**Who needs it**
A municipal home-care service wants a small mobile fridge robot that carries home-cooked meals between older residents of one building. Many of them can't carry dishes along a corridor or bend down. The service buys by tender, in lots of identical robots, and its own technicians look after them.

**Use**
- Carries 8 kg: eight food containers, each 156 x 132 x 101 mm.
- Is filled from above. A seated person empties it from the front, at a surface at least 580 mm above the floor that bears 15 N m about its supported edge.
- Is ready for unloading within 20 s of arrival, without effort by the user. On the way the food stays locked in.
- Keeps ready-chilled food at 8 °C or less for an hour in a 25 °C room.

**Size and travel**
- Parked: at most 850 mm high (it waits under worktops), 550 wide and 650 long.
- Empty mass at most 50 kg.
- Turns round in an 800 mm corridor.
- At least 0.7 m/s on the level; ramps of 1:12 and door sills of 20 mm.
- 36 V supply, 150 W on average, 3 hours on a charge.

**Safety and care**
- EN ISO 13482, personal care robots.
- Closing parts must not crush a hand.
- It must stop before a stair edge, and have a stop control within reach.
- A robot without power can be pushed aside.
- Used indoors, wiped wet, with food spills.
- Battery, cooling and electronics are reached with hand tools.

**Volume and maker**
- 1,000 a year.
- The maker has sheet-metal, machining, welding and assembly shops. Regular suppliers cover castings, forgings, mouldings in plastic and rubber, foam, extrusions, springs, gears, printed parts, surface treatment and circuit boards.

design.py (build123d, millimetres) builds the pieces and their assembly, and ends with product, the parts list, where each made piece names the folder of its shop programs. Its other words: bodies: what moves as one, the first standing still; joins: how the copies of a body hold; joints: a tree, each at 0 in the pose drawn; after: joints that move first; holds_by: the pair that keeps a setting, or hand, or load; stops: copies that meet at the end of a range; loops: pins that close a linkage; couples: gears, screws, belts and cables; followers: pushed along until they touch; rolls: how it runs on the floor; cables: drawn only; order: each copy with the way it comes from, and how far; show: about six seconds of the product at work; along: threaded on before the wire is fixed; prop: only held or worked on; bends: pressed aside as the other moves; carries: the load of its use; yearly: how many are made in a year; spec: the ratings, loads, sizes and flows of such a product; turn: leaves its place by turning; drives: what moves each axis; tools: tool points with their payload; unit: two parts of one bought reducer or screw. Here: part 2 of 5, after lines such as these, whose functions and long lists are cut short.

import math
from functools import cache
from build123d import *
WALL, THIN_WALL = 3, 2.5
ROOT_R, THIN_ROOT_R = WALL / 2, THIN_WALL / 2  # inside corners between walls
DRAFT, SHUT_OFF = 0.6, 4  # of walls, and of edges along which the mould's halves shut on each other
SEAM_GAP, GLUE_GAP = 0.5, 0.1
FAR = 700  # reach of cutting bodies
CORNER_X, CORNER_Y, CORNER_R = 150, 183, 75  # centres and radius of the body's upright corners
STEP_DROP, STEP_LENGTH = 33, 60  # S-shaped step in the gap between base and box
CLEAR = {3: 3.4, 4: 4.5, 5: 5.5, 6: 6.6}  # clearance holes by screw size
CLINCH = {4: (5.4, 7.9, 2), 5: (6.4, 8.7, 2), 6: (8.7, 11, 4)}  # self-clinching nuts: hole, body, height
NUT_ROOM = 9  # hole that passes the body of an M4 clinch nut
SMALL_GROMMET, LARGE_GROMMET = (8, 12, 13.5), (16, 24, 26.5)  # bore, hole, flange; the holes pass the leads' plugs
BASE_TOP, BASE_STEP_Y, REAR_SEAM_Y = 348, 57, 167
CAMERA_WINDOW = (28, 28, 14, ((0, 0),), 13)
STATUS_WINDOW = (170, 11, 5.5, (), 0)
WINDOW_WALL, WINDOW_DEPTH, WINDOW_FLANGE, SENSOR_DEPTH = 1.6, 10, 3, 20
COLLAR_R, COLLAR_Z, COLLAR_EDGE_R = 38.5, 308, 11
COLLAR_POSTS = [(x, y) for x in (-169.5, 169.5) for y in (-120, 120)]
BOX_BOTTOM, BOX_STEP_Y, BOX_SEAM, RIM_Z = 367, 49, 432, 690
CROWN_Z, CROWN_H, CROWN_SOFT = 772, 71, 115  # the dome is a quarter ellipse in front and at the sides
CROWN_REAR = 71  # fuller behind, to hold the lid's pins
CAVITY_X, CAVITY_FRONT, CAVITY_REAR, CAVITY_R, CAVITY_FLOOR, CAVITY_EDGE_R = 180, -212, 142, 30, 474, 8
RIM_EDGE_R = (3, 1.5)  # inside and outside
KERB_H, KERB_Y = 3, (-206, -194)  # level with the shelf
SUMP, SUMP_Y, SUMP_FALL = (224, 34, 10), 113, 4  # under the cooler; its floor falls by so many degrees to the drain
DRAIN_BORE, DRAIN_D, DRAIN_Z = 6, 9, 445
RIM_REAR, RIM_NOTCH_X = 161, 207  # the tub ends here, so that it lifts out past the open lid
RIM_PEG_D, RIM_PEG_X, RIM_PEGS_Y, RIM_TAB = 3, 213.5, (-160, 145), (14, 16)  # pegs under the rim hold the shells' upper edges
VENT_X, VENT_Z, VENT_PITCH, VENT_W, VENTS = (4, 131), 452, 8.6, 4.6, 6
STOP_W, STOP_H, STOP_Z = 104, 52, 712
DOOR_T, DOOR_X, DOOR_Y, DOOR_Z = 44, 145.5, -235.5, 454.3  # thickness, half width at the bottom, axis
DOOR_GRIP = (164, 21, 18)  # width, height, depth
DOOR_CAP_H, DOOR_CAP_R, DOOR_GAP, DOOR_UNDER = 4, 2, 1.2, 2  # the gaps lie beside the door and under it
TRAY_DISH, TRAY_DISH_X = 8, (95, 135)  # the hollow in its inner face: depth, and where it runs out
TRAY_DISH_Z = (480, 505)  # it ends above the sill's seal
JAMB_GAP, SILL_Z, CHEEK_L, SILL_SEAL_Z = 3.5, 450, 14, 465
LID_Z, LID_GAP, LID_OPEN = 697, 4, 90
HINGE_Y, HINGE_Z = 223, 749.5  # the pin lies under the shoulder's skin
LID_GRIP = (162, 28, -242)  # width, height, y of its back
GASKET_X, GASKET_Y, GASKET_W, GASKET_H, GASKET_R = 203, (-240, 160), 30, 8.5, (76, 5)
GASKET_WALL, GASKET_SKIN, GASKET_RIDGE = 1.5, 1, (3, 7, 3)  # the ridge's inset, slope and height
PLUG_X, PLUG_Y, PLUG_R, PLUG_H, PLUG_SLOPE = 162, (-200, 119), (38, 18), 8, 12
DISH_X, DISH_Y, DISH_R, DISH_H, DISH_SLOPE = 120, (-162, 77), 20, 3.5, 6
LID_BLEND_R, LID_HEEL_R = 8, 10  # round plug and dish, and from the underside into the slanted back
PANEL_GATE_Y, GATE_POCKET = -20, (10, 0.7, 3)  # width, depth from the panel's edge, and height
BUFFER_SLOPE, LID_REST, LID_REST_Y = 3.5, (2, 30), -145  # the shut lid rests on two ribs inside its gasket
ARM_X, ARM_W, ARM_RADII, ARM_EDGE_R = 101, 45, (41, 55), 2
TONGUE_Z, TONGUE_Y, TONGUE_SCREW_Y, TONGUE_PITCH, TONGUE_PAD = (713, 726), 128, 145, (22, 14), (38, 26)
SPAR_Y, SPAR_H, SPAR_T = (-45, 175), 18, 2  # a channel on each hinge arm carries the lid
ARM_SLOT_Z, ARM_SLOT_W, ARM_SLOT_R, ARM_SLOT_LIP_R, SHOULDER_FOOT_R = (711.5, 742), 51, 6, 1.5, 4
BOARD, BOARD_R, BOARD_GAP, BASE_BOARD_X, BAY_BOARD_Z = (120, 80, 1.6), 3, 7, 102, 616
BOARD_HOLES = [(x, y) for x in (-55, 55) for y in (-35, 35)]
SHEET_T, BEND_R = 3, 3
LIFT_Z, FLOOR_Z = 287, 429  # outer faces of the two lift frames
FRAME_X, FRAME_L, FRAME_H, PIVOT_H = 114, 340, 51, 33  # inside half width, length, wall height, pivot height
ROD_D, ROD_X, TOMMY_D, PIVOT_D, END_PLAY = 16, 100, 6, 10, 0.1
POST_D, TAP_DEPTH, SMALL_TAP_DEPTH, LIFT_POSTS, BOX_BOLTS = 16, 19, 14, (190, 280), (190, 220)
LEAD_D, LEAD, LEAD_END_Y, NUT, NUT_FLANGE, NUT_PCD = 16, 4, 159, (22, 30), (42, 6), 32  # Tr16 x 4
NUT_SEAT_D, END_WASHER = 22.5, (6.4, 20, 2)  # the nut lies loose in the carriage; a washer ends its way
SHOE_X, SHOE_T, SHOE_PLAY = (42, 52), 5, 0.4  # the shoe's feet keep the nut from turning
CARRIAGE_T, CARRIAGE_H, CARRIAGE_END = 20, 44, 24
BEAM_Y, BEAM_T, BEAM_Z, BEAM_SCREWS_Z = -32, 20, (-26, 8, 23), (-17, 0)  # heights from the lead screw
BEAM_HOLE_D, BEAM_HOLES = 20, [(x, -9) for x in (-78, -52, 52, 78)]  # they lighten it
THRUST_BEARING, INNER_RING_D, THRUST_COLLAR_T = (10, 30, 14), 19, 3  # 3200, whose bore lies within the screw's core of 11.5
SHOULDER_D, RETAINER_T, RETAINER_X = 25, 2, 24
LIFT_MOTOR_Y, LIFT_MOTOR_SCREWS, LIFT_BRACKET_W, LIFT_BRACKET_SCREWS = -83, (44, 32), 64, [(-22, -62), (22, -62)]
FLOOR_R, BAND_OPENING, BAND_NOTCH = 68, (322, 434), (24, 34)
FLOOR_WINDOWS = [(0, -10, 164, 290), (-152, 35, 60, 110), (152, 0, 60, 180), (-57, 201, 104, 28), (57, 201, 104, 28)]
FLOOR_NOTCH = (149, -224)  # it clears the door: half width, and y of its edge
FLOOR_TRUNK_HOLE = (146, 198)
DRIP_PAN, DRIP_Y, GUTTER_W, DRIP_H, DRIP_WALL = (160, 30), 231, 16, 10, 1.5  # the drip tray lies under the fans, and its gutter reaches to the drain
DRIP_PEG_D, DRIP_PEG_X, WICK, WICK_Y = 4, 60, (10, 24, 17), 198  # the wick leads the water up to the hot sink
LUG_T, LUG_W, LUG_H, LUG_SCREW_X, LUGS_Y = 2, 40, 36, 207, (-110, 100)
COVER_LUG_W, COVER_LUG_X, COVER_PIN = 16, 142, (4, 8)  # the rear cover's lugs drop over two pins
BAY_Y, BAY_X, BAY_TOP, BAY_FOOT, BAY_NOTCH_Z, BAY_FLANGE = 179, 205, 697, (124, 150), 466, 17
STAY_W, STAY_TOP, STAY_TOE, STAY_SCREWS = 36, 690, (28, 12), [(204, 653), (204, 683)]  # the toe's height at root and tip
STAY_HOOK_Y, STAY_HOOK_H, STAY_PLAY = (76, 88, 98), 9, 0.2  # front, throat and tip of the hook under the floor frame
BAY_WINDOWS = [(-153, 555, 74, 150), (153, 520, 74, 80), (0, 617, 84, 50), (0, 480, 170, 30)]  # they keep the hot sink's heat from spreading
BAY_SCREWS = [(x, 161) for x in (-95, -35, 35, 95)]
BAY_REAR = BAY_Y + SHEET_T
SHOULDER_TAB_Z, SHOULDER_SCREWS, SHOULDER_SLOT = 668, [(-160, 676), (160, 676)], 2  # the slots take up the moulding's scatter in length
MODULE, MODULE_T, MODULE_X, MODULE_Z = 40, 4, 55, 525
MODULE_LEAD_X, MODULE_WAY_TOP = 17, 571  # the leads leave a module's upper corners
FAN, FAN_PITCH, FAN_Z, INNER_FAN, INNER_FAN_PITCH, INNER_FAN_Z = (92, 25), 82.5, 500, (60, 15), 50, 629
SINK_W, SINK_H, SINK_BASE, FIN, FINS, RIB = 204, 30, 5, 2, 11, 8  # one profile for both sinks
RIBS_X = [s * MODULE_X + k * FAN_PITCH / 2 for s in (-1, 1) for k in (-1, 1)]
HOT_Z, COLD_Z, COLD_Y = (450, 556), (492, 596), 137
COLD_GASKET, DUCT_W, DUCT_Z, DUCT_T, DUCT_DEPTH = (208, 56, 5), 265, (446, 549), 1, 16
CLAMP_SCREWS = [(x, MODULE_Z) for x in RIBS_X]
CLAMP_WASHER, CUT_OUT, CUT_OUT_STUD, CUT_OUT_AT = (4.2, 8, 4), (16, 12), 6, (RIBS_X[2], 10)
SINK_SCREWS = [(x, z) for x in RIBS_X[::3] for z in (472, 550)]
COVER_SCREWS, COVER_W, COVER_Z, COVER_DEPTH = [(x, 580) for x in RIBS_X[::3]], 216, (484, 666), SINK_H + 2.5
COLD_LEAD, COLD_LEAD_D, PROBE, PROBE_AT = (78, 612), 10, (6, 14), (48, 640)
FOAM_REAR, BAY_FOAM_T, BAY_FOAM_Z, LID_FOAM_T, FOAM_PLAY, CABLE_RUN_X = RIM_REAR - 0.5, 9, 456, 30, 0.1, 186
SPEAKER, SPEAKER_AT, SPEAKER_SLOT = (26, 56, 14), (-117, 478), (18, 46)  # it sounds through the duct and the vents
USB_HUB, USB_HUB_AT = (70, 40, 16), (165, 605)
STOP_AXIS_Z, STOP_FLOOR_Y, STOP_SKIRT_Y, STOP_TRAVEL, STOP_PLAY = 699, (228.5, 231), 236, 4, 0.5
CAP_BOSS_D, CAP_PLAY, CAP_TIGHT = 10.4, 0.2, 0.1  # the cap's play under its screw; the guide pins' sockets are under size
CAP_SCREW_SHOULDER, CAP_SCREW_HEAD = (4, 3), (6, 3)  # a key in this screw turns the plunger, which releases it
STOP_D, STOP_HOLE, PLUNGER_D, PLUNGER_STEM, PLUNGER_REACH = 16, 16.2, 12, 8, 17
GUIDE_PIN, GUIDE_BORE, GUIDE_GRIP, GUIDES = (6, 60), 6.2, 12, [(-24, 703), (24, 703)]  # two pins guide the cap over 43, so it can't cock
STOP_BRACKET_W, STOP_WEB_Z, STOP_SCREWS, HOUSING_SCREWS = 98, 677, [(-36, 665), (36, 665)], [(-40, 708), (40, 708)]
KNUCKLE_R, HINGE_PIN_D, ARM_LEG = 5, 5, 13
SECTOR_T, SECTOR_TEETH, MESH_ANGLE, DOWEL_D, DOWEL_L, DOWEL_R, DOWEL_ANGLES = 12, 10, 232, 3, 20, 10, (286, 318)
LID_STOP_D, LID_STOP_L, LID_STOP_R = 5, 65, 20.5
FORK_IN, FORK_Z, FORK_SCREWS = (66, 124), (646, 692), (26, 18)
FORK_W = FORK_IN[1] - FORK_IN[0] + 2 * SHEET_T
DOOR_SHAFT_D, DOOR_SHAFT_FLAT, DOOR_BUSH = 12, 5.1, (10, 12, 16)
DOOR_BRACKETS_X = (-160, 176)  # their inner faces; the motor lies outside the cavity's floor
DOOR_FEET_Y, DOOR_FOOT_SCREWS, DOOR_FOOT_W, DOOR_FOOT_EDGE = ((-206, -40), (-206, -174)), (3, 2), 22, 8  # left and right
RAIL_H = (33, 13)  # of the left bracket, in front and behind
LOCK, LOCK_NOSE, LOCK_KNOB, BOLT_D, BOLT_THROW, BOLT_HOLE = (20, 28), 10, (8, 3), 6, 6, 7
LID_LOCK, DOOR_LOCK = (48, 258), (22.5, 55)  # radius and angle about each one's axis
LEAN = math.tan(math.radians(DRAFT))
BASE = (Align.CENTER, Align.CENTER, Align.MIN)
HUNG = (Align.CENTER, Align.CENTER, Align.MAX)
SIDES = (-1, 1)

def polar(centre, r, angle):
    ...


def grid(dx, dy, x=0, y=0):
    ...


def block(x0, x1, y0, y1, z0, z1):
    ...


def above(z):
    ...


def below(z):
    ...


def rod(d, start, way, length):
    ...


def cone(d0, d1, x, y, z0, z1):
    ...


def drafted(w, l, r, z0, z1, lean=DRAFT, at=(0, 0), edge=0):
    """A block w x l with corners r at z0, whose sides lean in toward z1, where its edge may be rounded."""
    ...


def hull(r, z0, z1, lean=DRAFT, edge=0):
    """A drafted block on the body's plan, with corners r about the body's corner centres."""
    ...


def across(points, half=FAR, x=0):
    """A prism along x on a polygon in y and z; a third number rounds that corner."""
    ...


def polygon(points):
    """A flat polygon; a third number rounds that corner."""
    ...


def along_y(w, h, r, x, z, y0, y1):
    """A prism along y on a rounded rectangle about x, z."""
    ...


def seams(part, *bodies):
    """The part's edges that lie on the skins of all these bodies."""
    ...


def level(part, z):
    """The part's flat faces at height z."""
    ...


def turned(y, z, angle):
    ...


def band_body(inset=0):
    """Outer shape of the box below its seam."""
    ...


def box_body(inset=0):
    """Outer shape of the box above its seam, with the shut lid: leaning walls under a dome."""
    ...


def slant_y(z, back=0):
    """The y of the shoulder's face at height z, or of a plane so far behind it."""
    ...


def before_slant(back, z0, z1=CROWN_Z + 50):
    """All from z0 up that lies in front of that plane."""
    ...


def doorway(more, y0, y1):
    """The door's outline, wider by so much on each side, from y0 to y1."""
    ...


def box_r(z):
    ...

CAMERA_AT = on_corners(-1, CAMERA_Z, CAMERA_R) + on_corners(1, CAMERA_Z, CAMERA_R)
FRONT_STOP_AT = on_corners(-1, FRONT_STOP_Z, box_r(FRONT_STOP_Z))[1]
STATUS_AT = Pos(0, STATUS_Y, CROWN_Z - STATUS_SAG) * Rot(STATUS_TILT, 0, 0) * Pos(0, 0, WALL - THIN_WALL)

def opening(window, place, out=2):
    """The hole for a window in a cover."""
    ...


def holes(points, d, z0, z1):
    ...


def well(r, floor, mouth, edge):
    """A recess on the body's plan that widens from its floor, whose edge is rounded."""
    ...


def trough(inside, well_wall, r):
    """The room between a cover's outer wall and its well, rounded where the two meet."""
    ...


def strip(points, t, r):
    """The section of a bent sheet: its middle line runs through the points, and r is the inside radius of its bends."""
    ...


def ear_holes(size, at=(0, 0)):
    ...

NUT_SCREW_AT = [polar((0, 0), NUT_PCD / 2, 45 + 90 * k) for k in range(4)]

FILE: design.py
def make_carriage():
    """The bar that the nut's flange pushes along; z lies along the lead screw. The nut can't pull it, so only the box's weight lowers the lift."""
    mid, end = CARRIAGE_H / 2, CARRIAGE_END / 2
    half = [(-ROD_X, end), (-mid - 20, end, 12), (-mid, mid, 12), (mid, mid, 12), (mid + 20, end, 12), (ROD_X, end)]
    with BuildPart() as p:
        extrude(polygon(half + [(-q[0], -q[1], *q[2:]) for q in half]), CARRIAGE_T / 2, both=True)
        Hole(NUT_SEAT_D / 2)
        add([rod(8, (s * ROD_X, 0, 0), (-s, 0, 0), TAP_DEPTH) for s in SIDES], mode=Mode.SUBTRACT)
    return p.part


def make_nut_shoe():
    """A plate on the nut's flange, whose two feet slide on the lower frame."""
    (heel, toe), r, sole = SHOE_X, NUT_FLANGE[0] / 2, SHEET_T + SHOE_PLAY - PIVOT_H
    half = [(heel, sole + 6, 3), (heel, sole, 1), (toe, sole, 2), (toe, sole + 10, 4), (0.8 * r, r, 12)]
    with BuildPart() as p:
        with BuildSketch():
            add(polygon(half + [(-q[0], *q[1:]) for q in reversed(half)]))
            Circle(END_WASHER[1] / 2 + 0.5, mode=Mode.SUBTRACT)
            with Locations(NUT_SCREW_AT):
                Circle(CLEAR[5] / 2, mode=Mode.SUBTRACT)
        extrude(amount=SHOE_T)
    return p.part


def make_thrust_beam():
    """The beam between the frame's walls that seats the lead screw's bearing; its face at z = 0 looks to the motor."""
    low, end, top = BEAM_Z
    x = FRAME_X - 0.05
    with BuildPart() as p:
        half = [(x - 1, low), (x, low + 3), (x, end), (60, end, 12), (32, top, 12)]  # its lower corners lead it in between the walls
        extrude(polygon(half + [(-q[0], *q[1:]) for q in reversed(half)]), -BEAM_T)
        Hole(SHOULDER_D / 2)
        with Locations(BEAM_HOLES):
            Hole(BEAM_HOLE_D / 2)
        Cylinder(THRUST_BEARING[1] / 2, THRUST_BEARING[2], align=HUNG, mode=Mode.SUBTRACT)
        add(holes([(s * RETAINER_X, 0) for s in SIDES], 4, -SMALL_TAP_DEPTH, 0), mode=Mode.SUBTRACT)
        add([rod(6, (s * x, z, -BEAM_T / 2), (-s, 0, 0), TAP_DEPTH) for s in SIDES for z in BEAM_SCREWS_Z], mode=Mode.SUBTRACT)
    return p.part


def make_bearing_retainer():
    with BuildPart() as p:
        with BuildSketch():
            RectangleRounded(2 * RETAINER_X + 14, 40, 10)
            Circle(SHOULDER_D / 2 + 0.5, mode=Mode.SUBTRACT)
            with GridLocations(2 * RETAINER_X, 0, 2, 1):
                Circle(CLEAR[4] / 2, mode=Mode.SUBTRACT)
        extrude(amount=RETAINER_T)
    return p.part


def make_lift_motor_bracket():
    """An angle whose upright's front lies at y = 0."""
    h, shaft_z = SHEET_T / 2, PIVOT_H - SHEET_T
    with BuildPart() as p:
        extrude(Plane.YZ * strip([(h, shaft_z + 25), (h, h), (32, h)], SHEET_T, BEND_R), LIFT_BRACKET_W / 2, both=True)
        add(holes([(x, y - LIFT_MOTOR_Y) for x, y in LIFT_BRACKET_SCREWS], CLEAR[5], 0, SHEET_T), mode=Mode.SUBTRACT)
        with BuildSketch(Plane.XZ):
            with Locations((0, shaft_z)):
                Circle(10.1)  # the gearbox's pilot
                with GridLocations(*LIFT_MOTOR_SCREWS, 2, 2):
                    Circle(CLEAR[5] / 2)
        extrude(amount=-SHEET_T, mode=Mode.SUBTRACT)
    return p.part


# ---------------------------------------------------------------- cold box
DOOR_FOOT_SCREW_AT = [[(x - s * (DOOR_FOOT_W - DOOR_FOOT_EDGE), y0 + DOOR_FOOT_EDGE + k * (y1 - y0 - 2 * DOOR_FOOT_EDGE) / (n - 1)) for k in range(n)]
                      for s, x, (y0, y1), n in zip(SIDES, DOOR_BRACKETS_X, DOOR_FEET_Y, DOOR_FOOT_SCREWS)]
RIM_PEG_AT = [(s * RIM_PEG_X, y) for s in SIDES for y in RIM_PEGS_Y]
FORK_X = sum(FORK_IN) / 2
FORK_SCREW_AT = [q for s in SIDES for q in grid(*FORK_SCREWS, s * FORK_X, sum(FORK_Z) / 2)]


def band_well(inset):
    """The recess for the collar in the box's underside, or a body so far outside it."""
    return well(COLLAR_R + 0.5 + inset, FLOOR_Z - WALL + inset, BOX_BOTTOM - STEP_DROP - 20, ROOT_R + inset)


def under_door():
    """The notch in the band's upper edge over which the door swings."""
    return doorway(DOOR_GAP, -FAR, 0) & above(BOX_SEAM - DOOR_UNDER)


def make_box_band():
    with BuildPart() as p:
        add(band_body() & below(BOX_SEAM - SEAM_GAP))
        add(trough(band_body(THIN_WALL), band_well(WALL), ROOT_R), mode=Mode.SUBTRACT)
        add([band_well(0), under_door()], mode=Mode.SUBTRACT)
        with BuildSketch(Plane.XY.offset(FLOOR_Z + 1)):
            RectangleRounded(*BAND_OPENING, 25)
            with Locations(COLLAR_POSTS):
                Circle(CLEAR[4] / 2)
            with Locations((DOOR_BRACKETS_X[1] - DOOR_FOOT_W + 2, sum(DOOR_FEET_Y[1]) / 2)):  # passes the nuts of the door's right bracket
                RectangleRounded(*BAND_NOTCH, 5)
        extrude(amount=-WALL - 2, mode=Mode.SUBTRACT)
    return p.part


def vent_slots(y1=CORNER_Y + CORNER_R + 2):
    inner, outer = VENT_X
    return [along_y(outer - inner, VENT_W, VENT_W / 2, s * (inner + outer) / 2, VENT_Z + k * VENT_PITCH, CORNER_Y + CORNER_R - 7, y1) for s in SIDES for k in range(VENTS)]


def toward_rear(solid):
    """Turns a solid built along z so that it points to the rear, with its y down."""
    return Rot(-90, 0, 0) * solid


def stop_cup(more, y0, y1=STOP_SKIRT_Y + 30):
    """The stop cap's outline, so much larger at its housing's floor, which opens to the rear by its draft."""
    more += (y0 - STOP_FLOOR_Y[1]) * 2 * LEAN
    return toward_rear(drafted(STOP_W + 2 * more, STOP_H + 2 * more, STOP_H / 2 + more, y0, y1, -2 * DRAFT, (0, -STOP_Z)))


def stop_opening(y1=CORNER_Y + CORNER_R + 2):
    return stop_cup(STOP_PLAY + WINDOW_WALL + GLUE_GAP, STOP_SKIRT_Y - 2, y1)


@cache
def box_covers():
    """Both side shells and the rear cover as one."""
    return (box_body() & above(BOX_SEAM)).cut(box_body(WALL), doorway(DOOR_GAP, -FAR, 0))


def make_box_shell(corners=CAMERA_AT[1:2], stops=(FRONT_STOP_AT,)):
    """The right side. Its tabs take the rim's pegs; the holes for camera and stop switch are drilled after moulding, and a yellow ring, not drawn here, is printed round the switch."""
    top = RIM_Z - WALL
    with BuildPart() as p:
        add(box_covers() & block(0, FAR, -FAR, REAR_SEAM_Y - SEAM_GAP / 2, 0, top))
        with BuildSketch(Plane.XY.offset(top)):
            with Locations(RIM_PEG_AT[2:]):
                RectangleRounded(*RIM_TAB, 1)
                Circle(RIM_PEG_D / 2 + 0.3, mode=Mode.SUBTRACT)
        extrude(amount=-THIN_WALL)
        for place in corners:
            add(opening(CAMERA_WINDOW, place), mode=Mode.SUBTRACT)
        for place in stops:
            add(place * rod(STOP_D + GLUE_GAP, (0, 0, -7), (0, 0, 1), 9), mode=Mode.SUBTRACT)
    return p.part


def make_left_box_shell(corners=CAMERA_AT[1:2]):
    with BuildPart() as p:
        add(make_box_shell(corners, ()))
        mirror(about=Plane.YZ, mode=Mode.REPLACE)
    return p.part


def make_box_rear_cover(corners=CAMERA_AT[2:]):
    """The service bay's hatch. With the two screws behind the stop cap undone, it lifts off its pins."""
    with BuildPart() as p:
        add(box_covers())
        split(bisect_by=Plane.XZ.offset(-SEAM_GAP / 2 - REAR_SEAM_Y), keep=Keep.BOTTOM)
        add(before_slant(0, RIM_Z - 10), mode=Mode.SUBTRACT)
        add([*vent_slots(), stop_opening(), *[opening(CAMERA_WINDOW, a) for a in corners]], mode=Mode.SUBTRACT)
    return p.part


def cavity(grow=0, top=RIM_Z + 1):
    """The food cavity, or a body so far outside it."""
    w, l, more = 2 * CAVITY_X, CAVITY_REAR - CAVITY_FRONT, grow + (top - RIM_Z) * LEAN
    return drafted(w + 2 * more, l + 2 * more, CAVITY_R + more, top, CAVITY_FLOOR - grow, at=(0, CAVITY_MID), edge=CAVITY_EDGE_R + grow)


def cooler_ways(play, y0, y1):
    """Ways through the rear wall for the cold blocks, their clamp screws and the inner fan's lead."""
    ways = [along_y(MODULE + 2 * play, MODULE + 2 * play, play, s * MODULE_X, MODULE_Z, y0, y1) for s in SIDES]
    return ways + [rod(d, (x, y0, z), (0, 1, 0), y1 - y0) for places, d in ((CLAMP_SCREWS, 6), ([COLD_LEAD], COLD_LEAD_D)) for x, z in places]


SILL_Y, CAVITY_MID = DOOR_Y + DOOR_T / 2 + JAMB_GAP, (CAVITY_FRONT + CAVITY_REAR) / 2


def sump_body(grow):
    """The sump, whose floor falls from both ends to the drain, or a body so far outside it."""
    floor, (w, l, depth) = CAVITY_FLOOR - grow, SUMP
    sump = drafted(w + 2 * grow, l + 2 * grow, 10 + grow, floor + 0.5, floor - depth, 20, (0, SUMP_Y))
    for s in SIDES:
        sump &= Pos(0, 0, floor - depth + 0.1) * Rot(0, s * SUMP_FALL, 0) * above(0)
    return sump


def liner_body(grow, top):
    """The cavity with its sump and kerb, and the doorway in front of it, so far outside the liner's inner face."""
    floor, (crest, foot) = CAVITY_FLOOR - grow, KERB_Y
    porch = doorway(JAMB_GAP + grow, -FAR, CAVITY_FRONT + CAVITY_R) & block(-FAR, FAR, -FAR, 0, floor, top)
    kerb = across([(-FAR - 1, floor - KERB_H), (2 * foot - crest, floor - KERB_H), (crest, floor + KERB_H), (-FAR - 1, floor + KERB_H)])
    return cavity(grow, top).fuse(porch, sump_body(grow)) - kerb


def drain(d):
    """The spigot under the sump, or its bore, by the diameter at its lower end."""
    return cone(d, d + 0.6, 0, SUMP_Y, DRAIN_Z, CAVITY_FLOOR - SUMP[2] + 1)


def sill_way(back, z0, z1):
    """All in front of the sill's leaning face, or of a plane so far behind it."""
    y = lambda z: SILL_Y + back + (z - SILL_SEAL_Z) * LEAN
    return across([(-FAR, z0), (y(z0), z0), (y(z1), z1), (-FAR, z1)])


def under_jambs():
    """All below the liner's jambs and in front of its cheeks, whose edges lean."""
    y, z = SILL_Y - CHEEK_L, CAVITY_FLOOR + KERB_H - THIN_WALL
    return across([(-FAR, 0), (y, 0), (y, SILL_Z), (y - (z - SILL_Z) * math.tan(math.radians(SHUT_OFF)), z), (-FAR, z)])


def within_shells():
    """The room that the liner's jambs may take inside the box's shells."""
    return hull(box_r(RIM_Z) - WALL - 0.4, RIM_Z, BOX_SEAM)


def make_liner():
    with BuildPart() as p:
        add(liner_body(THIN_WALL, RIM_Z - 1) & within_shells())
        # The rim caps the side shells, and pegs them.
        add(hull(box_r(RIM_Z - WALL), RIM_Z - WALL, RIM_Z, edge=RIM_EDGE_R[1]) & block(-FAR, FAR, -FAR, slant_y(RIM_Z - WALL, -0.3), 0, FAR))
        add(block(-RIM_NOTCH_X, RIM_NOTCH_X, RIM_REAR, FAR, 0, FAR), mode=Mode.SUBTRACT)
        add([cone(RIM_PEG_D, RIM_PEG_D - 0.6, x, y, RIM_Z - WALL, RIM_Z - WALL - 5) for x, y in RIM_PEG_AT])
        # The sill and its two cheeks reach below the door's axis, so that the seals meet there.
        top = CAVITY_FLOOR + KERB_H - 1
        add((doorway(JAMB_GAP + THIN_WALL, -FAR, 0) & sill_way(THIN_WALL, SILL_Z, top) & within_shells()) - under_jambs())
        add(drain(DRAIN_D))
        add([liner_body(0, RIM_Z + 1), drain(DRAIN_BORE), doorway(JAMB_GAP, -FAR, 0) & sill_way(0, BOX_SEAM, RIM_Z + 1)], mode=Mode.SUBTRACT)
        mouth = cavity(1)
        fillet([e for e in p.edges().group_by(Axis.Z)[-1] if all(mouth.is_inside(e @ k) for k in (0, 1))], RIM_EDGE_R[0])
        # The corners under the rim, behind jambs and sill, and round the sump are rounded.
        outside, sump = liner_body(THIN_WALL, RIM_Z - 1), sump_body(THIN_WALL)
        jambs = seams(p, cavity(THIN_WALL), doorway(JAMB_GAP + THIN_WALL, -FAR, 0))
        fillet(seams(level(p, RIM_Z - WALL), outside) + jambs, THIN_ROOT_R)
        fillet(seams(p, outside, sill_way(THIN_WALL, SILL_Z, top)) + seams(p, sump, cavity(THIN_WALL)), THIN_ROOT_R)
        faces = sump_body(0).faces()
        fillet(seams(p, *[Compound([f for f in faces if (f.normal_at().Z < -0.9) == is_floor]) for is_floor in (True, False)]), THIN_ROOT_R)
        add(cone(5, 4, 0, CAVITY_MID, CAVITY_FLOOR - 1, DRAIN_Z))  # the sprue's stub, which centres it in the foam
        add(cooler_ways(0.5, CAVITY_REAR - 8, CAVITY_REAR + 8), mode=Mode.SUBTRACT)
    return p.part


def make_shoulder_panel():
    with BuildPart() as p:
        z0, y = RIM_Z - WALL, BAY_Y - THIN_WALL
        add(before_slant(THIN_WALL, z0) - before_slant(0, z0 - 1))
        step = [(slant_y(z0, THIN_WALL), z0, THIN_ROOT_R), (slant_y(RIM_Z, THIN_WALL), RIM_Z), (slant_y(z0), z0), (slant_y(z0), z0 - THIN_WALL), (y, z0 - THIN_WALL - 0.4, THIN_ROOT_R)]
        add(across([*step, (y, SHOULDER_TAB_Z), (BAY_Y, SHOULDER_TAB_Z), (BAY_Y, z0 - 0.4, THIN_ROOT_R + THIN_WALL)]))
        add(shoulder_outline(), mode=Mode.INTERSECT)
        low, high = ARM_SLOT_Z
        add([along_y(ARM_SLOT_W, high - low, ARM_SLOT_R, s * ARM_X, (low + high) / 2, 0, FAR) for s in SIDES], mode=Mode.SUBTRACT)
        front = min((f for f in p.faces() if f.inner_wires()), key=lambda f: f.normal_at().Y)
        fillet([e for slot in front.inner_wires() for e in slot.edges()], ARM_SLOT_LIP_R)
        # A ledge carries the rim on, and blends into the shoulder's face.
        edge, z1 = RIM_REAR + 0.3, RIM_Z + 2 * SHOULDER_FOOT_R
        under = [(edge, z0 + 0.6), (slant_y(z0), z0 + 0.4, THIN_ROOT_R), (slant_y(z0), z0 - 2), (slant_y(z0, 1), z0)]
        add(across([*under, (slant_y(z1, 1), z1), (slant_y(z1), z1), (slant_y(RIM_Z), RIM_Z, SHOULDER_FOOT_R), (edge, RIM_Z - 0.1)], RIM_NOTCH_X - 0.3))
        add([along_y(CLEAR[3] + SHOULDER_SLOT, CLEAR[3], CLEAR[3] / 2, x, z, 0, FAR) for x, z in SHOULDER_SCREWS], mode=Mode.SUBTRACT)
        # Notches slide down over the forks' nuts.
        add([along_y(NUT_ROOM, 20 + NUT_ROOM, NUT_ROOM / 2, x, z - 10, 0, FAR) for x, z in FORK_SCREW_AT[1::2]], mode=Mode.SUBTRACT)
    return p.part


def shoulder_outline():
    """The hood's opening as seen from the front, where the panel's back meets it."""
    cut = (box_body(WALL + 0.3) - before_slant(THIN_WALL, SHOULDER_TAB_Z - 5)) & above(SHOULDER_TAB_Z - 4)
    face = cut.faces().filter_by(GeomType.PLANE).sort_by(lambda f: f.normal_at().Y)[0]
    return Solid.extrude(Pos(0, -40, 0) * face, (0, 80, 0))


STOP_TIP_Y = STOP_FLOOR_Y[1] + PLUNGER_REACH
GUIDE_Y = STOP_TIP_Y + STOP_TRAVEL  # where the guide pins end in the cap
GUIDE_END_Y = GUIDE_Y - GUIDE_PIN[1] - STOP_TRAVEL


def rear_cone(d0, d1, x, z, y0, y1):
    return rod(d0, (x, y0, z), (0, y1 - y0, 0), abs(y1 - y0)) if d0 == d1 else toward_rear(cone(d0, d1, x, -z, y0, y1))


def make_stop_housing(bores=(GUIDE_BORE, GUIDE_BORE)):
    """A cup in the rear cover that holds the switch and guides the cap, so that one piece places both. Its tubes are drilled after moulding."""
    front, floor = STOP_FLOOR_Y
    with BuildPart() as p:
        add(stop_cup(STOP_PLAY + WINDOW_WALL, front) & box_body())
        add(stop_cup(STOP_PLAY, floor), mode=Mode.SUBTRACT)
        for x, z in GUIDES:
            add(rear_cone(GUIDE_BORE + 4.2, GUIDE_BORE + 3.2, x, z, front, GUIDE_END_Y))
            add(rear_cone(*bores, x, z, floor, GUIDE_END_Y), mode=Mode.SUBTRACT)
        with BuildSketch(Plane.XZ.offset(-floor)):
            for places, d in (([(0, STOP_AXIS_Z)], STOP_HOLE), (HOUSING_SCREWS, CLEAR[5])):
                with Locations(places):
                    Circle(d / 2)
        extrude(amount=floor - front, mode=Mode.SUBTRACT)
    return p.part


def stop_cap_body(inset=0):
    shape = drafted(STOP_W - 2 * inset, STOP_H - 2 * inset, STOP_H / 2 - inset, STOP_SKIRT_Y - bool(inset), STOP_SKIRT_Y + 30, 2 * DRAFT, (0, -STOP_Z))
    return toward_rear(shape) & box_body(inset - 0.5)


CAP_WEB_Y = STOP_TIP_Y + CAP_SCREW_SHOULDER[1] - CAP_PLAY


def cap_screw_room():
    """The well in the stop cap's face for its screw's head."""
    return rear_cone(CAP_SCREW_HEAD[0] + 0.4, CAP_SCREW_HEAD[0] + 0.7, 0, STOP_AXIS_Z, CAP_WEB_Y, CAP_WEB_Y + 8)

def make_stop_cap(cored=(0, 0)):
    """It stands on the switch's plunger, and grips two guide pins. Their sockets are cored so much smaller at mouth and floor, and sized after moulding."""
    with BuildPart() as p:
        add(stop_cap_body())
        add(stop_cap_body(2), mode=Mode.SUBTRACT)
        for x, z in GUIDES:
            add(rear_cone(GUIDE_PIN[0] + 3.3, GUIDE_PIN[0] + 3.7, x, z, GUIDE_Y - GUIDE_GRIP, STOP_TIP_Y + 8) & box_body(0.5))
            add(rear_cone(*[GUIDE_PIN[0] - CAP_TIGHT - less for less in cored], x, z, GUIDE_Y - GUIDE_GRIP, GUIDE_Y), mode=Mode.SUBTRACT)
        add(rear_cone(CAP_BOSS_D, CAP_BOSS_D + 0.4, 0, STOP_AXIS_Z, STOP_TIP_Y, STOP_TIP_Y + 8) & box_body(0.5))
        add([rear_cone(CAP_SCREW_SHOULDER[0] + 0.5, CAP_SCREW_SHOULDER[0] + 0.4, 0, STOP_AXIS_Z, STOP_TIP_Y, CAP_WEB_Y), cap_screw_room()], mode=Mode.SUBTRACT)
    return p.part


# ---------------------------------------------------------------- door
def door_body(inset=0, top=RIM_Z, sides=None):
    """The door: half round about its axis, and flush with the box's leaning front."""
    r, sides = DOOR_T / 2 - inset, inset if sides is None else sides
    with BuildPart() as p:
        with BuildSketch(Plane.YZ):
            add(polygon([(DOOR_Y - r, DOOR_Z), (DOOR_Y + r, DOOR_Z), (DOOR_Y + r, top), (DOOR_Y - r + (top - DOOR_Z) * LEAN, top)]))
            with Locations((DOOR_Y, DOOR_Z)):
                Circle(r)
        extrude(amount=2 * DOOR_X, both=True)
        # The sides lean out toward the inside by their draft.
        ends = [doorway(-sides - k * LEAN, y, y + 1).faces().sort_by(Axis.Y)[0].outer_wire() for y, k in ((DOOR_Y - 25, 50), (DOOR_Y + 25, 0))]
        add(Solid.make_loft(ends, ruled=True), mode=Mode.INTERSECT)
    return p.part


def door_grip(grow=0):
    """The finger recess in the door's top edge, or a body so far outside it."""
    w, h, depth = DOOR_GRIP
    front = DOOR_Y - DOOR_T / 2
    scoop = drafted(w + 2 * grow, 2 * (depth + grow) + 40, 0, RIM_Z + 2, RIM_Z - h - grow, 8, (0, front - 16))
    scoop = scoop.fillet(15 + grow, scoop.edges().filter_by(Axis.Y).group_by(Axis.Z)[0])
    back = scoop.faces().sort_by(Axis.Y)[-1]
    return scoop.fillet(6 + grow, [e for e in back.edges() if e.center().Z < RIM_Z])


def door_dish(deeper=0):
    """The hollow that makes the open door a tray, or a body so much deeper."""
    y, (flat, edge), (start, full) = DOOR_Y + DOOR_T / 2 - deeper, TRAY_DISH_X, TRAY_DISH_Z
    past = edge + (edge - flat) / 2
    half = [(flat, y - TRAY_DISH, 80), (past, y + TRAY_DISH / 2), (past, y + 20)]
    trough = Solid.extrude(Pos(0, 0, DOOR_Z) * polygon(half + [(-q[0], *q[1:]) for q in reversed(half)]), (0, 0, FAR))
    ramp = [(y + TRAY_DISH, 2 * start - full), (y - 2 * TRAY_DISH, 2 * full - start), (y - 2 * TRAY_DISH, 2 * FAR), (y + 20, 2 * FAR), (y + 20, 2 * start - full)]
    return trough & across(ramp)


def shaft_notch(x, half):
    """A notch for the door's shaft, open toward the inside."""
    r = DOOR_SHAFT_D / 2 + 0.2
    mouth = r + (30 + r) * math.tan(math.radians(SHUT_OFF))
    return across([(DOOR_Y - r, DOOR_Z - r, r - 0.1), (DOOR_Y + 30, DOOR_Z - mouth), (DOOR_Y + 30, DOOR_Z + mouth), (DOOR_Y - r, DOOR_Z + r, r - 0.1)], half, x)


def behind_door_joint(gap=0):
    """All that belongs to the door's inner skin: behind its axis, between the side walls."""
    return door_body(-5, RIM_Z + 5, THIN_WALL + gap) & block(-FAR, FAR, DOOR_Y - 1 + gap, 0, 0, FAR)


def make_door_skin():
    with BuildPart() as p:
        add(door_body(0, RIM_Z - DOOR_CAP_H))
        room = door_body(THIN_WALL)
        ends = room.faces().sort_by(Axis.X)
        room = room.fillet(THIN_ROOT_R, [e for f in (ends[0], ends[-1]) for e in f.edges() if e.center().Z < RIM_Z - 1])
        add([room, behind_door_joint(), door_grip(THIN_WALL + GLUE_GAP), shaft_notch(0, FAR)], mode=Mode.SUBTRACT)
    return p.part


def make_door_liner():
    with BuildPart() as p:
        add(door_body(0, RIM_Z - DOOR_CAP_H, THIN_WALL + GLUE_GAP))
        add(door_dish(), mode=Mode.SUBTRACT)
        add([door_body(THIN_WALL, sides=0) - door_dish(THIN_WALL), block(-FAR, FAR, -FAR, DOOR_Y + 1, 0, FAR)], mode=Mode.SUBTRACT)
    return p.part


def make_door_cap():
    with BuildPart() as p:
        add(door_body() & above(RIM_Z - DOOR_CAP_H + GLUE_GAP))
        add(door_body(THIN_WALL, RIM_Z - THIN_WALL) - door_dish(THIN_WALL), mode=Mode.SUBTRACT)
        y = DOOR_Y + DOOR_T / 2
        add(turned(y - TRAY_DISH, RIM_Z - DOOR_CAP_H, 1) * door_dish(), mode=Mode.SUBTRACT)
        add(across([(y, RIM_Z - DOOR_CAP_H), (y - 0.08, RIM_Z + 1), (y + 1, RIM_Z + 1)]), mode=Mode.SUBTRACT)  # draft
        add(door_grip(THIN_WALL) & door_body())
        add(door_grip(), mode=Mode.SUBTRACT)
        fillet(p.faces().sort_by(Axis.Z)[-1].edges(), DOOR_CAP_R)
        fillet(level(p, RIM_Z - THIN_WALL).edges(), THIN_ROOT_R)
    return p.part


# ---------------------------------------------------------------- lid
def lid_frame(x, y, r, z0, z1, slope=0.0, inset=0.0):
    """A block on the lid's underside with larger corners in front; its sides come in by slope toward z1."""
    def face(z, k):
        big, small = max(r[0] - k, 1), max(r[1] - k, 1)
        return Pos(0, 0, z) * polygon([(k - x, y[0] + k, big), (x - k, y[0] + k, big), (x - k, y[1] - k, small), (k - x, y[1] - k, small)])
    return Solid.make_loft([face(z0, inset).outer_wire(), face(z1, inset + slope).outer_wire()], ruled=True)


def lid_grip(grow=0):
    """The finger recess in the lid's front edge, or a body so far outside it."""
    w, h, back = LID_GRIP
    scoop = drafted(w + 2 * grow, 60, 0, LID_Z - 2, LID_Z + h + grow, 6, (0, back + grow - 30))
    scoop = scoop.fillet(16 + grow, scoop.edges().filter_by(Axis.Y).group_by(Axis.Z)[-1])
    return scoop.fillet(3 + grow, [e for e in scoop.faces().sort_by(Axis.Y)[-1].edges() if e.center().Z > LID_Z])


def lid_room(inset=0):
    """All above the lid's flat underside and before its slanted back, or so far inside both."""
    z0, z1, back = LID_Z + inset, CROWN_Z + 50, -LID_GAP - inset
    return across([(-FAR, z0), (slant_y(z0, back), z0, LID_HEEL_R - inset), (slant_y(z1, back), z1), (-FAR, z1)])


PANEL_GATE_AT = (CORNER_X + box_r(LID_Z) - THIN_WALL - GLUE_GAP, PANEL_GATE_Y, LID_Z)


def make_lid_shell():
    """Two pockets inside its rim clear the scars of the lid panel's gates."""
    (x, y, z), (w, depth, h) = PANEL_GATE_AT, GATE_POCKET
    with BuildPart() as p:
        add(box_body() & lid_room())
        add([box_body(THIN_WALL), lid_grip(THIN_WALL + GLUE_GAP), opening(STATUS_WINDOW, STATUS_AT)], mode=Mode.SUBTRACT)
        add([drafted(2 * depth, w, 0, z, z + h, 1, (s * x, y)) for s in SIDES], mode=Mode.SUBTRACT)
    return p.part


def lid_underside(rise=0):
    """All above the lid's underside, or above a face so far over it: a plug with a shallow dish in it."""
    z = LID_Z + rise
    plug = lid_frame(PLUG_X, PLUG_Y, PLUG_R, z, z - PLUG_H, PLUG_SLOPE, rise / 4)
    dish = lid_frame(DISH_X, DISH_Y, (DISH_R, DISH_R), z - PLUG_H, z - PLUG_H + DISH_H, DISH_SLOPE, -rise / 4)
    body = lid_room(rise).fuse(plug.cut(dish))
    reach = block(-PLUG_X - 1, PLUG_X + 1, PLUG_Y[0] - 1, PLUG_Y[1] + 1, 0, CROWN_Z)
    return body.fillet(LID_BLEND_R, [e for e in body.edges() if abs((e @ 0 - e @ 1).Z) < 0.01 and reach.is_inside(e @ 0)])


def tongue_pads(grow):
    """Two wells under the gasket, through which the hinge arms are screwed to the lid's spars."""
    (w, l), top = TONGUE_PAD, TONGUE_Z[0] - 0.3
    return [drafted(w + 2 * grow, l + 2 * grow, 5 + grow, LID_Z - 1 + 2 * (grow > 0), top, 1.5, (s * ARM_X, TONGUE_SCREW_Y)) for s in SIDES]


def tongue_slots(y0=TONGUE_SCREW_Y + 18, y1=FAR):
    return [block(s * ARM_X - ARM_W / 2 - 0.3, s * ARM_X + ARM_W / 2 + 0.3, y0, y1, TONGUE_Z[0] - 0.1, TONGUE_Z[1] + 4.5) for s in SIDES]


def make_lid_panel():
    with BuildPart() as p:
        add(box_body(THIN_WALL + GLUE_GAP) & lid_underside())
        add(lid_underside(THIN_WALL), mode=Mode.SUBTRACT)
        add([lid_grip(THIN_WALL) & box_body() & above(LID_Z), *tongue_pads(THIN_WALL)])
        add([lid_grip(), *tongue_pads(0), *tongue_slots()], mode=Mode.SUBTRACT)
        floor = level(p, LID_Z + THIN_WALL)
        fillet([e for wall in [lid_grip(THIN_WALL), *tongue_pads(THIN_WALL)] for e in seams(floor, wall)], THIN_ROOT_R)
        ribs = [drafted(*LID_REST, 0, LID_Z, RIM_Z + GASKET_SKIN, 1, (s * (GASKET_X - GASKET_W / 2), LID_REST_Y)) for s in SIDES]
        add(ribs)
        fillet([e for rib in ribs for e in seams(level(p, LID_Z), rib)], THIN_ROOT_R / 2)
    return p.part


TONGUE_SCREWS = [q for s in SIDES for q in grid(*TONGUE_PITCH, s * ARM_X, TONGUE_SCREW_Y)]


def make_lid_spar():
    """A channel that is bonded into the lid's foam. Its rear end lies on a hinge arm's tongue, and holds the nuts of its four screws."""
    h, x, (front, rear) = SPAR_T / 2, (ARM_W - SPAR_T) / 2, SPAR_Y
    with BuildPart() as p:
        extrude(Plane.XZ.offset(-rear) * strip([(-x, SPAR_H), (-x, h), (x, h), (x, SPAR_H)], SPAR_T, SPAR_T), rear - front)
        add(holes(grid(*TONGUE_PITCH, 0, TONGUE_SCREW_Y), CLINCH[5][0], 0, SPAR_T), mode=Mode.SUBTRACT)
    return p.part


def gasket_ring(inset, z0, z1, slope):
    """The gasket's band, narrower on both edges by inset, and by slope more at z1."""
    outer = lid_frame(GASKET_X, GASKET_Y, GASKET_R, z0, z1, slope, inset)
    inner = lid_frame(GASKET_X - GASKET_W, (GASKET_Y[0] + GASKET_W, GASKET_Y[1] - GASKET_W), (GASKET_R[0] - GASKET_W, 16), z0, z1, -slope, -inset)
    return outer - inner


def gasket_body(share=0):
    """The gasket's outside or, so far through its wall, a body inside it."""
    inset, slope, height = GASKET_RIDGE
    face = LID_Z - GASKET_H + share * GASKET_SKIN
    return gasket_ring(share * GASKET_WALL, LID_Z, face + height, 0.3).fuse(gasket_ring(inset, face + height, face, slope))


def make_lid_gasket():
    """Hollow, with a thin ridge that gives 1.5 under some 22 N all round, so that the lid's weight seats it."""
    with BuildPart() as p:
        add(gasket_body())
        add(gasket_body(1), mode=Mode.SUBTRACT)
    return p.part


DOWEL_AT = [polar((0, 0), DOWEL_R, a) for a in DOWEL_ANGLES]
HOOD = (CORNER_Y + box_r(CROWN_Z - CROWN_H) - CROWN_REAR - HINGE_Y, CROWN_Z - CROWN_H - HINGE_Z)  # centre of the dome's rear arc, from the pin
HOOD_R = math.hypot(*HOOD) + KNUCKLE_R - 0.5


def lid_stop_at():
    """Where a pin across the fork meets the arm's leg with the lid open."""
    d, r = math.hypot(*HOOD), HOOD_R - ARM_LEG - LID_STOP_D / 2 - 0.03
    angle = math.atan2(HOOD[1], HOOD[0]) + math.acos((d**2 + LID_STOP_R**2 - r**2) / (2 * d * LID_STOP_R))
    return polar((HINGE_Y, HINGE_Z), LID_STOP_R, math.degrees(angle) - LID_OPEN)


def arm_section():
    """A goose neck about its pin, as it lies with the lid shut: x along the robot, y up."""
    inner, outer = ARM_RADII
    tip = TONGUE_Y - HINGE_Y
    low, high = (z - HINGE_Z for z in TONGUE_Z)
    with BuildSketch() as leg:
        with Locations(HOOD):
            Circle(HOOD_R - ARM_LEG)
        Circle(inner, mode=Mode.INTERSECT)
    with BuildSketch() as s:
        Circle(outer)
        with Locations(HOOD):
            Circle(HOOD_R, mode=Mode.INTERSECT)
        add(polygon([(tip, low, 3), (-inner / 2, low), (-inner / 2, high), (tip, high, 3)]))
        add(leg.sketch, mode=Mode.SUBTRACT)
        add(polygon([(-FAR, high), (-inner / 2, high), (0, -ARM_LEG), polar((0, 0), KNUCKLE_R - 0.1, 205), (0, 0), (FAR / 2, FAR / 3), (-FAR, FAR)]), mode=Mode.SUBTRACT)
        Circle(KNUCKLE_R)
        knuckle = [(polar((0, 0), KNUCKLE_R, 25), 6), (polar((0, 0), KNUCKLE_R, 215), 4)]
        for corner, r in (((0, -ARM_LEG), 6), ((inner / 2, -inner), 6), ((-inner + 7, high), 6), ((-inner, low), 6), ((outer / 2, -outer), 5), *knuckle):
            fillet(s.vertices().sort_by_distance((*corner, 0))[0], r)
    return s.sketch


def make_hinge_arm():
    low, high = (z - HINGE_Z for z in TONGUE_Z)
    with BuildPart() as p:
        extrude(arm_section(), ARM_W / 2, both=True)
        fillet(p.edges().filter_by(Axis.Z, reverse=True), ARM_EDGE_R)
        Hole(HINGE_PIN_D / 2)
        add(holes(DOWEL_AT, DOWEL_D, -ARM_W / 2, DOWEL_L - SECTOR_T + 2 - ARM_W / 2), mode=Mode.SUBTRACT)
        add([rod(BOLT_HOLE, (*polar((0, 0), *LID_LOCK), s * ARM_W / 2), (0, 0, -s), BOLT_THROW + 1) for s in SIDES], mode=Mode.SUBTRACT)
        add([rod(CLEAR[5], (y, low, x), (0, 1, 0), high - low) for x, y in grid(*TONGUE_PITCH, 0, TONGUE_SCREW_Y - HINGE_Y)], mode=Mode.SUBTRACT)
    return p.part


# ---------------------------------------------------------------- box floor and service bay
FLOOR_TOP = FLOOR_Z + SHEET_T
LUG_SCREW_AT = [(s * LUG_SCREW_X, y) for s in SIDES for y in LUGS_Y]
FOOT_SCREW_AT = BAY_SCREWS + DOOR_FOOT_SCREW_AT[0] + DOOR_FOOT_SCREW_AT[1]
FLOOR_NUT_AT = FOOT_SCREW_AT + LUG_SCREW_AT
COVER_PIN_AT = [(s * COVER_LUG_X, CORNER_Y + LUG_SCREW_X - CORNER_X) for s in SIDES]
BAY_UNIT_SCREW_AT = [(USB_HUB_AT[0], USB_HUB_AT[1] + u) for u, _ in ear_holes(USB_HUB)] + STOP_SCREWS
DRIP_PEG_AT = [(s * DRIP_PEG_X, DRIP_Y) for s in SIDES]
STAY_X = FORK_X + (FORK_W + SHEET_T) / 2
BAY_BOARD_SCREW_AT = [(-x, BAY_BOARD_Z + y) for x, y in BOARD_HOLES]
FAN_SCREW_AT = [q for s in SIDES for q in grid(FAN_PITCH, FAN_PITCH, s * MODULE_X, FAN_Z)]
INNER_FAN_SCREW_AT = grid(INNER_FAN_PITCH, INNER_FAN_PITCH, 0, INNER_FAN_Z)


def make_floor_frame():
    with BuildPart() as p:
        with BuildSketch():
            RectangleRounded(2 * (CORNER_X + FLOOR_R), 2 * (CORNER_Y + FLOOR_R), FLOOR_R)
            for x, y, w, l in FLOOR_WINDOWS:
                with Locations((x, y)):
                    RectangleRounded(w, l, 10, mode=Mode.SUBTRACT)
            with Locations((0, FLOOR_NOTCH[1])):
                RectangleRounded(2 * FLOOR_NOTCH[0], 80, 6, align=(Align.CENTER, Align.MAX), mode=Mode.SUBTRACT)
            ways = [([FLOOR_TRUNK_HOLE], LARGE_GROMMET[1]), (DRIP_PEG_AT, DRIP_PEG_D + 0.5), (COVER_PIN_AT, COVER_PIN[0])]
            for places, d in ways + [(grid(*BOX_BOLTS), CLEAR[6]), (COLLAR_POSTS, CLEAR[4]), (FLOOR_NUT_AT, CLINCH[4][0])]:
                with Locations(places):
                    Circle(d / 2, mode=Mode.SUBTRACT)
        extrude(amount=SHEET_T)
    return p.part


def lug(width):
    """An angle about its hole; the upright leans like the shell to which it is bonded."""
    h = LUG_T / 2
    x = CORNER_X + CORNER_R - WALL - GLUE_GAP - LUG_SCREW_X - h
    with BuildPart() as p:
        extrude(Plane.XZ * strip([(-7, h), (x, h), (x - LUG_H * LEAN, LUG_H)], LUG_T, LUG_T), width / 2, both=True)
        Hole(CLEAR[4] / 2)
    return p.part


def make_shell_lug():
    return lug(LUG_W)


def make_cover_lug():
    return lug(COVER_LUG_W)


def make_bay_wall():
    """The wall between insulation and service bay. It carries cooler, board and hinges; the drip tray's gutter passes between its feet."""
    h, (foot_x, foot_y), x, y = SHEET_T / 2, BAY_FOOT, BAY_X - SHEET_T / 2, BAY_Y + BAY_FLANGE
    with BuildPart() as p:
        extrude(Plane.YZ * strip([(foot_y, FLOOR_TOP + h), (BAY_Y + h, FLOOR_TOP + h), (BAY_Y + h, BAY_NOTCH_Z + 1)], SHEET_T, BEND_R), foot_x, both=True)
        extrude(Plane.XY.offset(BAY_NOTCH_Z) * strip([(-x, y), (-x, BAY_Y + h), (x, BAY_Y + h), (x, y)], SHEET_T, BEND_R), BAY_TOP - BAY_NOTCH_Z)
        add(along_y(GUTTER_W + 6, 2 * (DRIP_H + 6), 4, 0, FLOOR_TOP, 0, FAR), mode=Mode.SUBTRACT)
        add(holes(BAY_SCREWS, CLEAR[4], FLOOR_Z, FLOOR_TOP + SHEET_T), mode=Mode.SUBTRACT)
        with BuildSketch(Plane.XZ.offset(-BAY_Y)):
            seat = MODULE_Z - MODULE / 2 - 0.5
            with Locations([(s * MODULE_X, seat) for s in SIDES]):  # the modules' seats, open upward for their leads
                RectangleRounded(MODULE + 1, MODULE_WAY_TOP - seat, 0.5, align=(Align.CENTER, Align.MIN))
            for wx, wz, w, l in BAY_WINDOWS:
                with Locations((wx, wz)):
                    RectangleRounded(w, l, 10)
            threads = [(FORK_SCREW_AT, CLINCH[4][0]), (BAY_UNIT_SCREW_AT + SHOULDER_SCREWS + BAY_BOARD_SCREW_AT, 3)]
            for places, d in threads + [(SINK_SCREWS, CLEAR[4]), (CLAMP_SCREWS, CLEAR[5]), ([COLD_LEAD], SMALL_GROMMET[1])]:
                with Locations(places):
                    Circle(d / 2)
        extrude(amount=-SHEET_T, mode=Mode.SUBTRACT)
    return p.part


def make_hinge_stay():
    """It leads a fork's moment down to the floor frame: its heel stands on it, and its toe hooks under it. x lies along the robot, y up."""
    (front, throat, tip), (root, end), rear, under = STAY_HOOK_Y, STAY_TOE, BAY_REAR + STAY_W, FLOOR_Z - STAY_PLAY
    upright = [(BAY_REAR, FLOOR_TOP + root, 5), (BAY_REAR, STAY_TOP, 3), (rear, STAY_TOP, 3), (rear, FLOOR_TOP + root, 20), (BAY_REAR + 4, FLOOR_TOP, 10)]
    hook = [(throat, FLOOR_TOP), (throat, under), (tip, under, 1.5), (tip, under - STAY_HOOK_H, 3), (front, under - STAY_HOOK_H, 5), (front, FLOOR_TOP + end, 8)]
    with BuildPart() as p:
        with BuildSketch():
            add(polygon(upright + hook))
            with Locations(STAY_SCREWS):
                Circle(CLEAR[6] / 2, mode=Mode.SUBTRACT)
        extrude(amount=SHEET_T / 2, both=True)
    return p.part


def drip_body(inset=0):
    """The drip tray's pan and gutter, which open upward by their draft."""
    (w, l), front, top = DRIP_PAN, SUMP_Y - GUTTER_W / 2 - 2, DRIP_H + bool(inset) / 10
    pan = drafted(w - 2 * inset, l - 2 * inset, 6 - inset, top, inset, 1, (0, DRIP_Y))
    gutter = drafted(GUTTER_W - 2 * inset, DRIP_Y - front - 2 * inset, 6 - inset, top, inset, 1, (0, (DRIP_Y + front) / 2))
    body = pan.fuse(gutter)
    body = body.fillet(DRIP_WALL + inset, [e for e in seams(body, pan, gutter) if inset + 1 < e.center().Z < DRIP_H - 1])
    return body.fillet(1.5 * DRIP_WALL - inset, level(body, inset).edges())


def make_drip_tray():
    """It holds 48 ml, and stands on two pegs; with the rear cover off, it draws out for cleaning."""
    with BuildPart() as p:
        add(drip_body())
        add(drip_body(DRIP_WALL), mode=Mode.SUBTRACT)
        add([cone(DRIP_PEG_D, DRIP_PEG_D - 0.4, x, y, 0, -2.5) for x, y in DRIP_PEG_AT])
    return p.part


def make_stop_bracket():
    """The rear cover is screwed to its two prongs, between which the stop switch and the guides pass."""
    h, y, top = LUG_T / 2, STOP_FLOOR_Y[0], HOUSING_SCREWS[0][1] + 7
    with BuildPart() as p:
        path = [(BAY_REAR + h, STOP_SCREWS[0][1] - 6), (BAY_REAR + h, STOP_WEB_Z), (y - h, STOP_WEB_Z), (y - h, top)]
        extrude(Plane.YZ * strip(path, LUG_T, LUG_T), STOP_BRACKET_W / 2, both=True)
        add([rod(CLEAR[3], (x, BAY_REAR, z), (0, 1, 0), LUG_T) for x, z in STOP_SCREWS], mode=Mode.SUBTRACT)
        add([rod(CLINCH[4][0], (x, y, z), (0, -1, 0), LUG_T) for x, z in HOUSING_SCREWS], mode=Mode.SUBTRACT)
        gap = 2 * GUIDES[1][0] + 14
        add(along_y(gap, 2 * (top - STOP_AXIS_Z + 13), 4, 0, top, y, y - LUG_T), mode=Mode.SUBTRACT)
        add(drafted(gap, 24, 6, STOP_WEB_Z - h, STOP_WEB_Z + h, 0, (0, (BAY_REAR + y) / 2)), mode=Mode.SUBTRACT)  # way for leads
    return p.part


def sink_section():
    """The heat sinks' extruded section: thin fins between four ribs that take the screws."""
    gap = (FAN_PITCH - RIB - FINS * FIN) / (FINS + 1)
    fins = [x + RIB / 2 + gap + FIN / 2 + k * (gap + FIN) for x in RIBS_X[::2] for k in range(FINS)] + [s * (2 * RIBS_X[2] - RIB + FIN) / 6 for s in SIDES]
    with BuildSketch() as s:
        Rectangle(SINK_W, SINK_BASE, align=(Align.CENTER, Align.MIN))
        for places, w in ((RIBS_X, RIB), (fins, FIN)):
            with Locations([(x, 0) for x in places]):
                Rectangle(w, SINK_H, align=(Align.CENTER, Align.MIN))
    return s.sketch


def make_hot_sink():
    """Its base lies at y = 0 and its fins point to +y; z is the height above the floor."""
    with BuildPart() as p:
        extrude(Plane.XY.offset(HOT_Z[0]) * sink_section(), HOT_Z[1] - HOT_Z[0])
        add([rod(4, (x, 0, z), (0, 1, 0), SMALL_TAP_DEPTH) for x, z in SINK_SCREWS + CLAMP_SCREWS], mode=Mode.SUBTRACT)
        add([rod(4, (x, SINK_H, z), (0, -1, 0), SMALL_TAP_DEPTH) for x, z in FAN_SCREW_AT], mode=Mode.SUBTRACT)
        add(holes([CUT_OUT_AT], 4, HOT_Z[1] - CUT_OUT_STUD - 3, HOT_Z[1]), mode=Mode.SUBTRACT)
    return p.part


def make_cold_sink():
    with BuildPart() as p:
        extrude(Plane.XY.offset(COLD_Z[0]) * sink_section(), COLD_Z[1] - COLD_Z[0])
        add([rod(CLEAR[4], (x, 0, z), (0, 1, 0), SINK_H) for x, z in CLAMP_SCREWS], mode=Mode.SUBTRACT)
        add([rod(4, (x, SINK_H, z), (0, -1, 0), SMALL_TAP_DEPTH) for x, z in COVER_SCREWS], mode=Mode.SUBTRACT)
    return p.part


COLD_BLOCK_L = BAY_REAR - MODULE_T - COLD_Y


def make_cold_block():
    with BuildPart() as p:
        Box(MODULE, MODULE, COLD_BLOCK_L, align=BASE)
    return p.part


def make_cold_gasket():
    """Squeezed by a third between cold sink and liner, it shuts the ways of the cold blocks and their screws."""
    with BuildPart() as p:
        with BuildSketch():
            RectangleRounded(*COLD_GASKET[:2], 4)
            with GridLocations(2 * MODULE_X, 0, 2, 1):
                Rectangle(MODULE + 0.4, MODULE + 0.4, mode=Mode.SUBTRACT)
            with Locations([(x, 0) for x in RIBS_X]):
                Circle(2.5, mode=Mode.SUBTRACT)
        extrude(amount=COLD_GASKET[2])
    return p.part


def make_fan_duct():
    """A tray behind the fans that leads their air out through the vents. Built along z toward the rear; its y is the height above the floor."""
    h, (low, high), x = DUCT_T / 2, DUCT_Z, DUCT_W / 2
    channel = lambda a, b: strip([(a + h, DUCT_DEPTH), (a + h, h), (b - h, h), (b - h, DUCT_DEPTH)], DUCT_T, DUCT_T)
    with BuildPart() as p:
        extrude(Plane.XZ.offset(3 * DUCT_T - high) * channel(-x, x), high - low - 6 * DUCT_T)
        extrude(Plane.YZ * channel(low, high), x - 3 * DUCT_T, both=True)
        add(holes([(s * MODULE_X, FAN_Z) for s in SIDES], FAN[0] - 4, 0, DUCT_T) + holes(FAN_SCREW_AT, CLEAR[4], 0, DUCT_T), mode=Mode.SUBTRACT)
        with BuildSketch():
            with Locations((-SPEAKER_AT[0], SPEAKER_AT[1])):
                RectangleRounded(*SPEAKER_SLOT, 6)
        extrude(amount=DUCT_T, mode=Mode.SUBTRACT)
    return p.part


def cooler_cover_body(inset=0):
    """Built along z from the liner forward; its y is the height above the floor."""
    low, high = COVER_Z
    return drafted(COVER_W - 2 * inset, high - low - 2 * inset, 6 - inset, -bool(inset), COVER_DEPTH + THIN_WALL - inset, 1, (0, (low + high) / 2), 4 - inset)


def make_cooler_cover():
    with BuildPart() as p:
        add(cooler_cover_body())
        add(cooler_cover_body(THIN_WALL), mode=Mode.SUBTRACT)
        with BuildSketch(Plane.XY.offset(COVER_DEPTH - 1)):
            with Locations((0, INNER_FAN_Z)):
                with GridLocations(0, 7, 1, 6):  # air goes in at the fan
                    SlotOverall(40, 4)
            with Locations((0, COVER_Z[0] + 17)):
                with GridLocations(62, 7, 3, 3):  # and out at the fins' lower ends
                    SlotOverall(54, 4)
            for places, d in ((COVER_SCREWS + INNER_FAN_SCREW_AT, CLEAR[4]), (CLAMP_SCREWS, 8.5), ([PROBE_AT], PROBE[0] + GLUE_GAP)):
                with Locations(places):
                    Circle(d / 2)
        extrude(amount=THIN_WALL + 2, mode=Mode.SUBTRACT)
    return p.part


# ---------------------------------------------------------------- insulation
def pocket(x0, x1, y0, y1, top):
    return drafted(abs(x1 - x0), y1 - y0, 3, FLOOR_TOP - 1, top, 1, ((x0 + x1) / 2, (y0 + y1) / 2))


def door_drive_pockets():
    """They lie close round the door's brackets, so that foam stays under all of the cavity's floor."""
    (left, right), ((_, left_y), (_, right_y)) = DOOR_BRACKETS_X, DOOR_FEET_Y
    side, front, head = CORNER_X + CORNER_R, -CORNER_Y - CORNER_R, DOOR_Y + DOOR_T / 2
    slope = [(head, FLOOR_TOP + RAIL_H[0] + 2), (left_y + 5, FLOOR_TOP + RAIL_H[1] + 2), (left_y + 5, 0), (head, 0)]
    gear = pocket(DOOR_X, side, front, head - 3, DOOR_Z + 19)
    pinion, motor = pocket(right - 15, right + 4, DOOR_Y, right_y, DOOR_Z + 8), pocket(right - 3, side, DOOR_Y, right_y + 42, DOOR_Z + 13)
    lock, rail = pocket(-side, -DOOR_X, front, head + 4.5, DOOR_Z + 32), pocket(left - 6, left + 3, DOOR_Y, left_y + 3, CAVITY_FLOOR) & across(slope)
    feet = [pocket(x - s * (DOOR_FOOT_W + 2), x + s * 5, DOOR_Y, y1 + 3, FLOOR_TOP + 7) for s, x, (_, y1) in zip(SIDES, DOOR_BRACKETS_X, DOOR_FEET_Y)]
    return [gear, pinion, motor, lock, rail, *feet, pocket(-side, 7 - CABLE_RUN_X, DOOR_Y, right_y + 42, FLOOR_TOP + 20)]
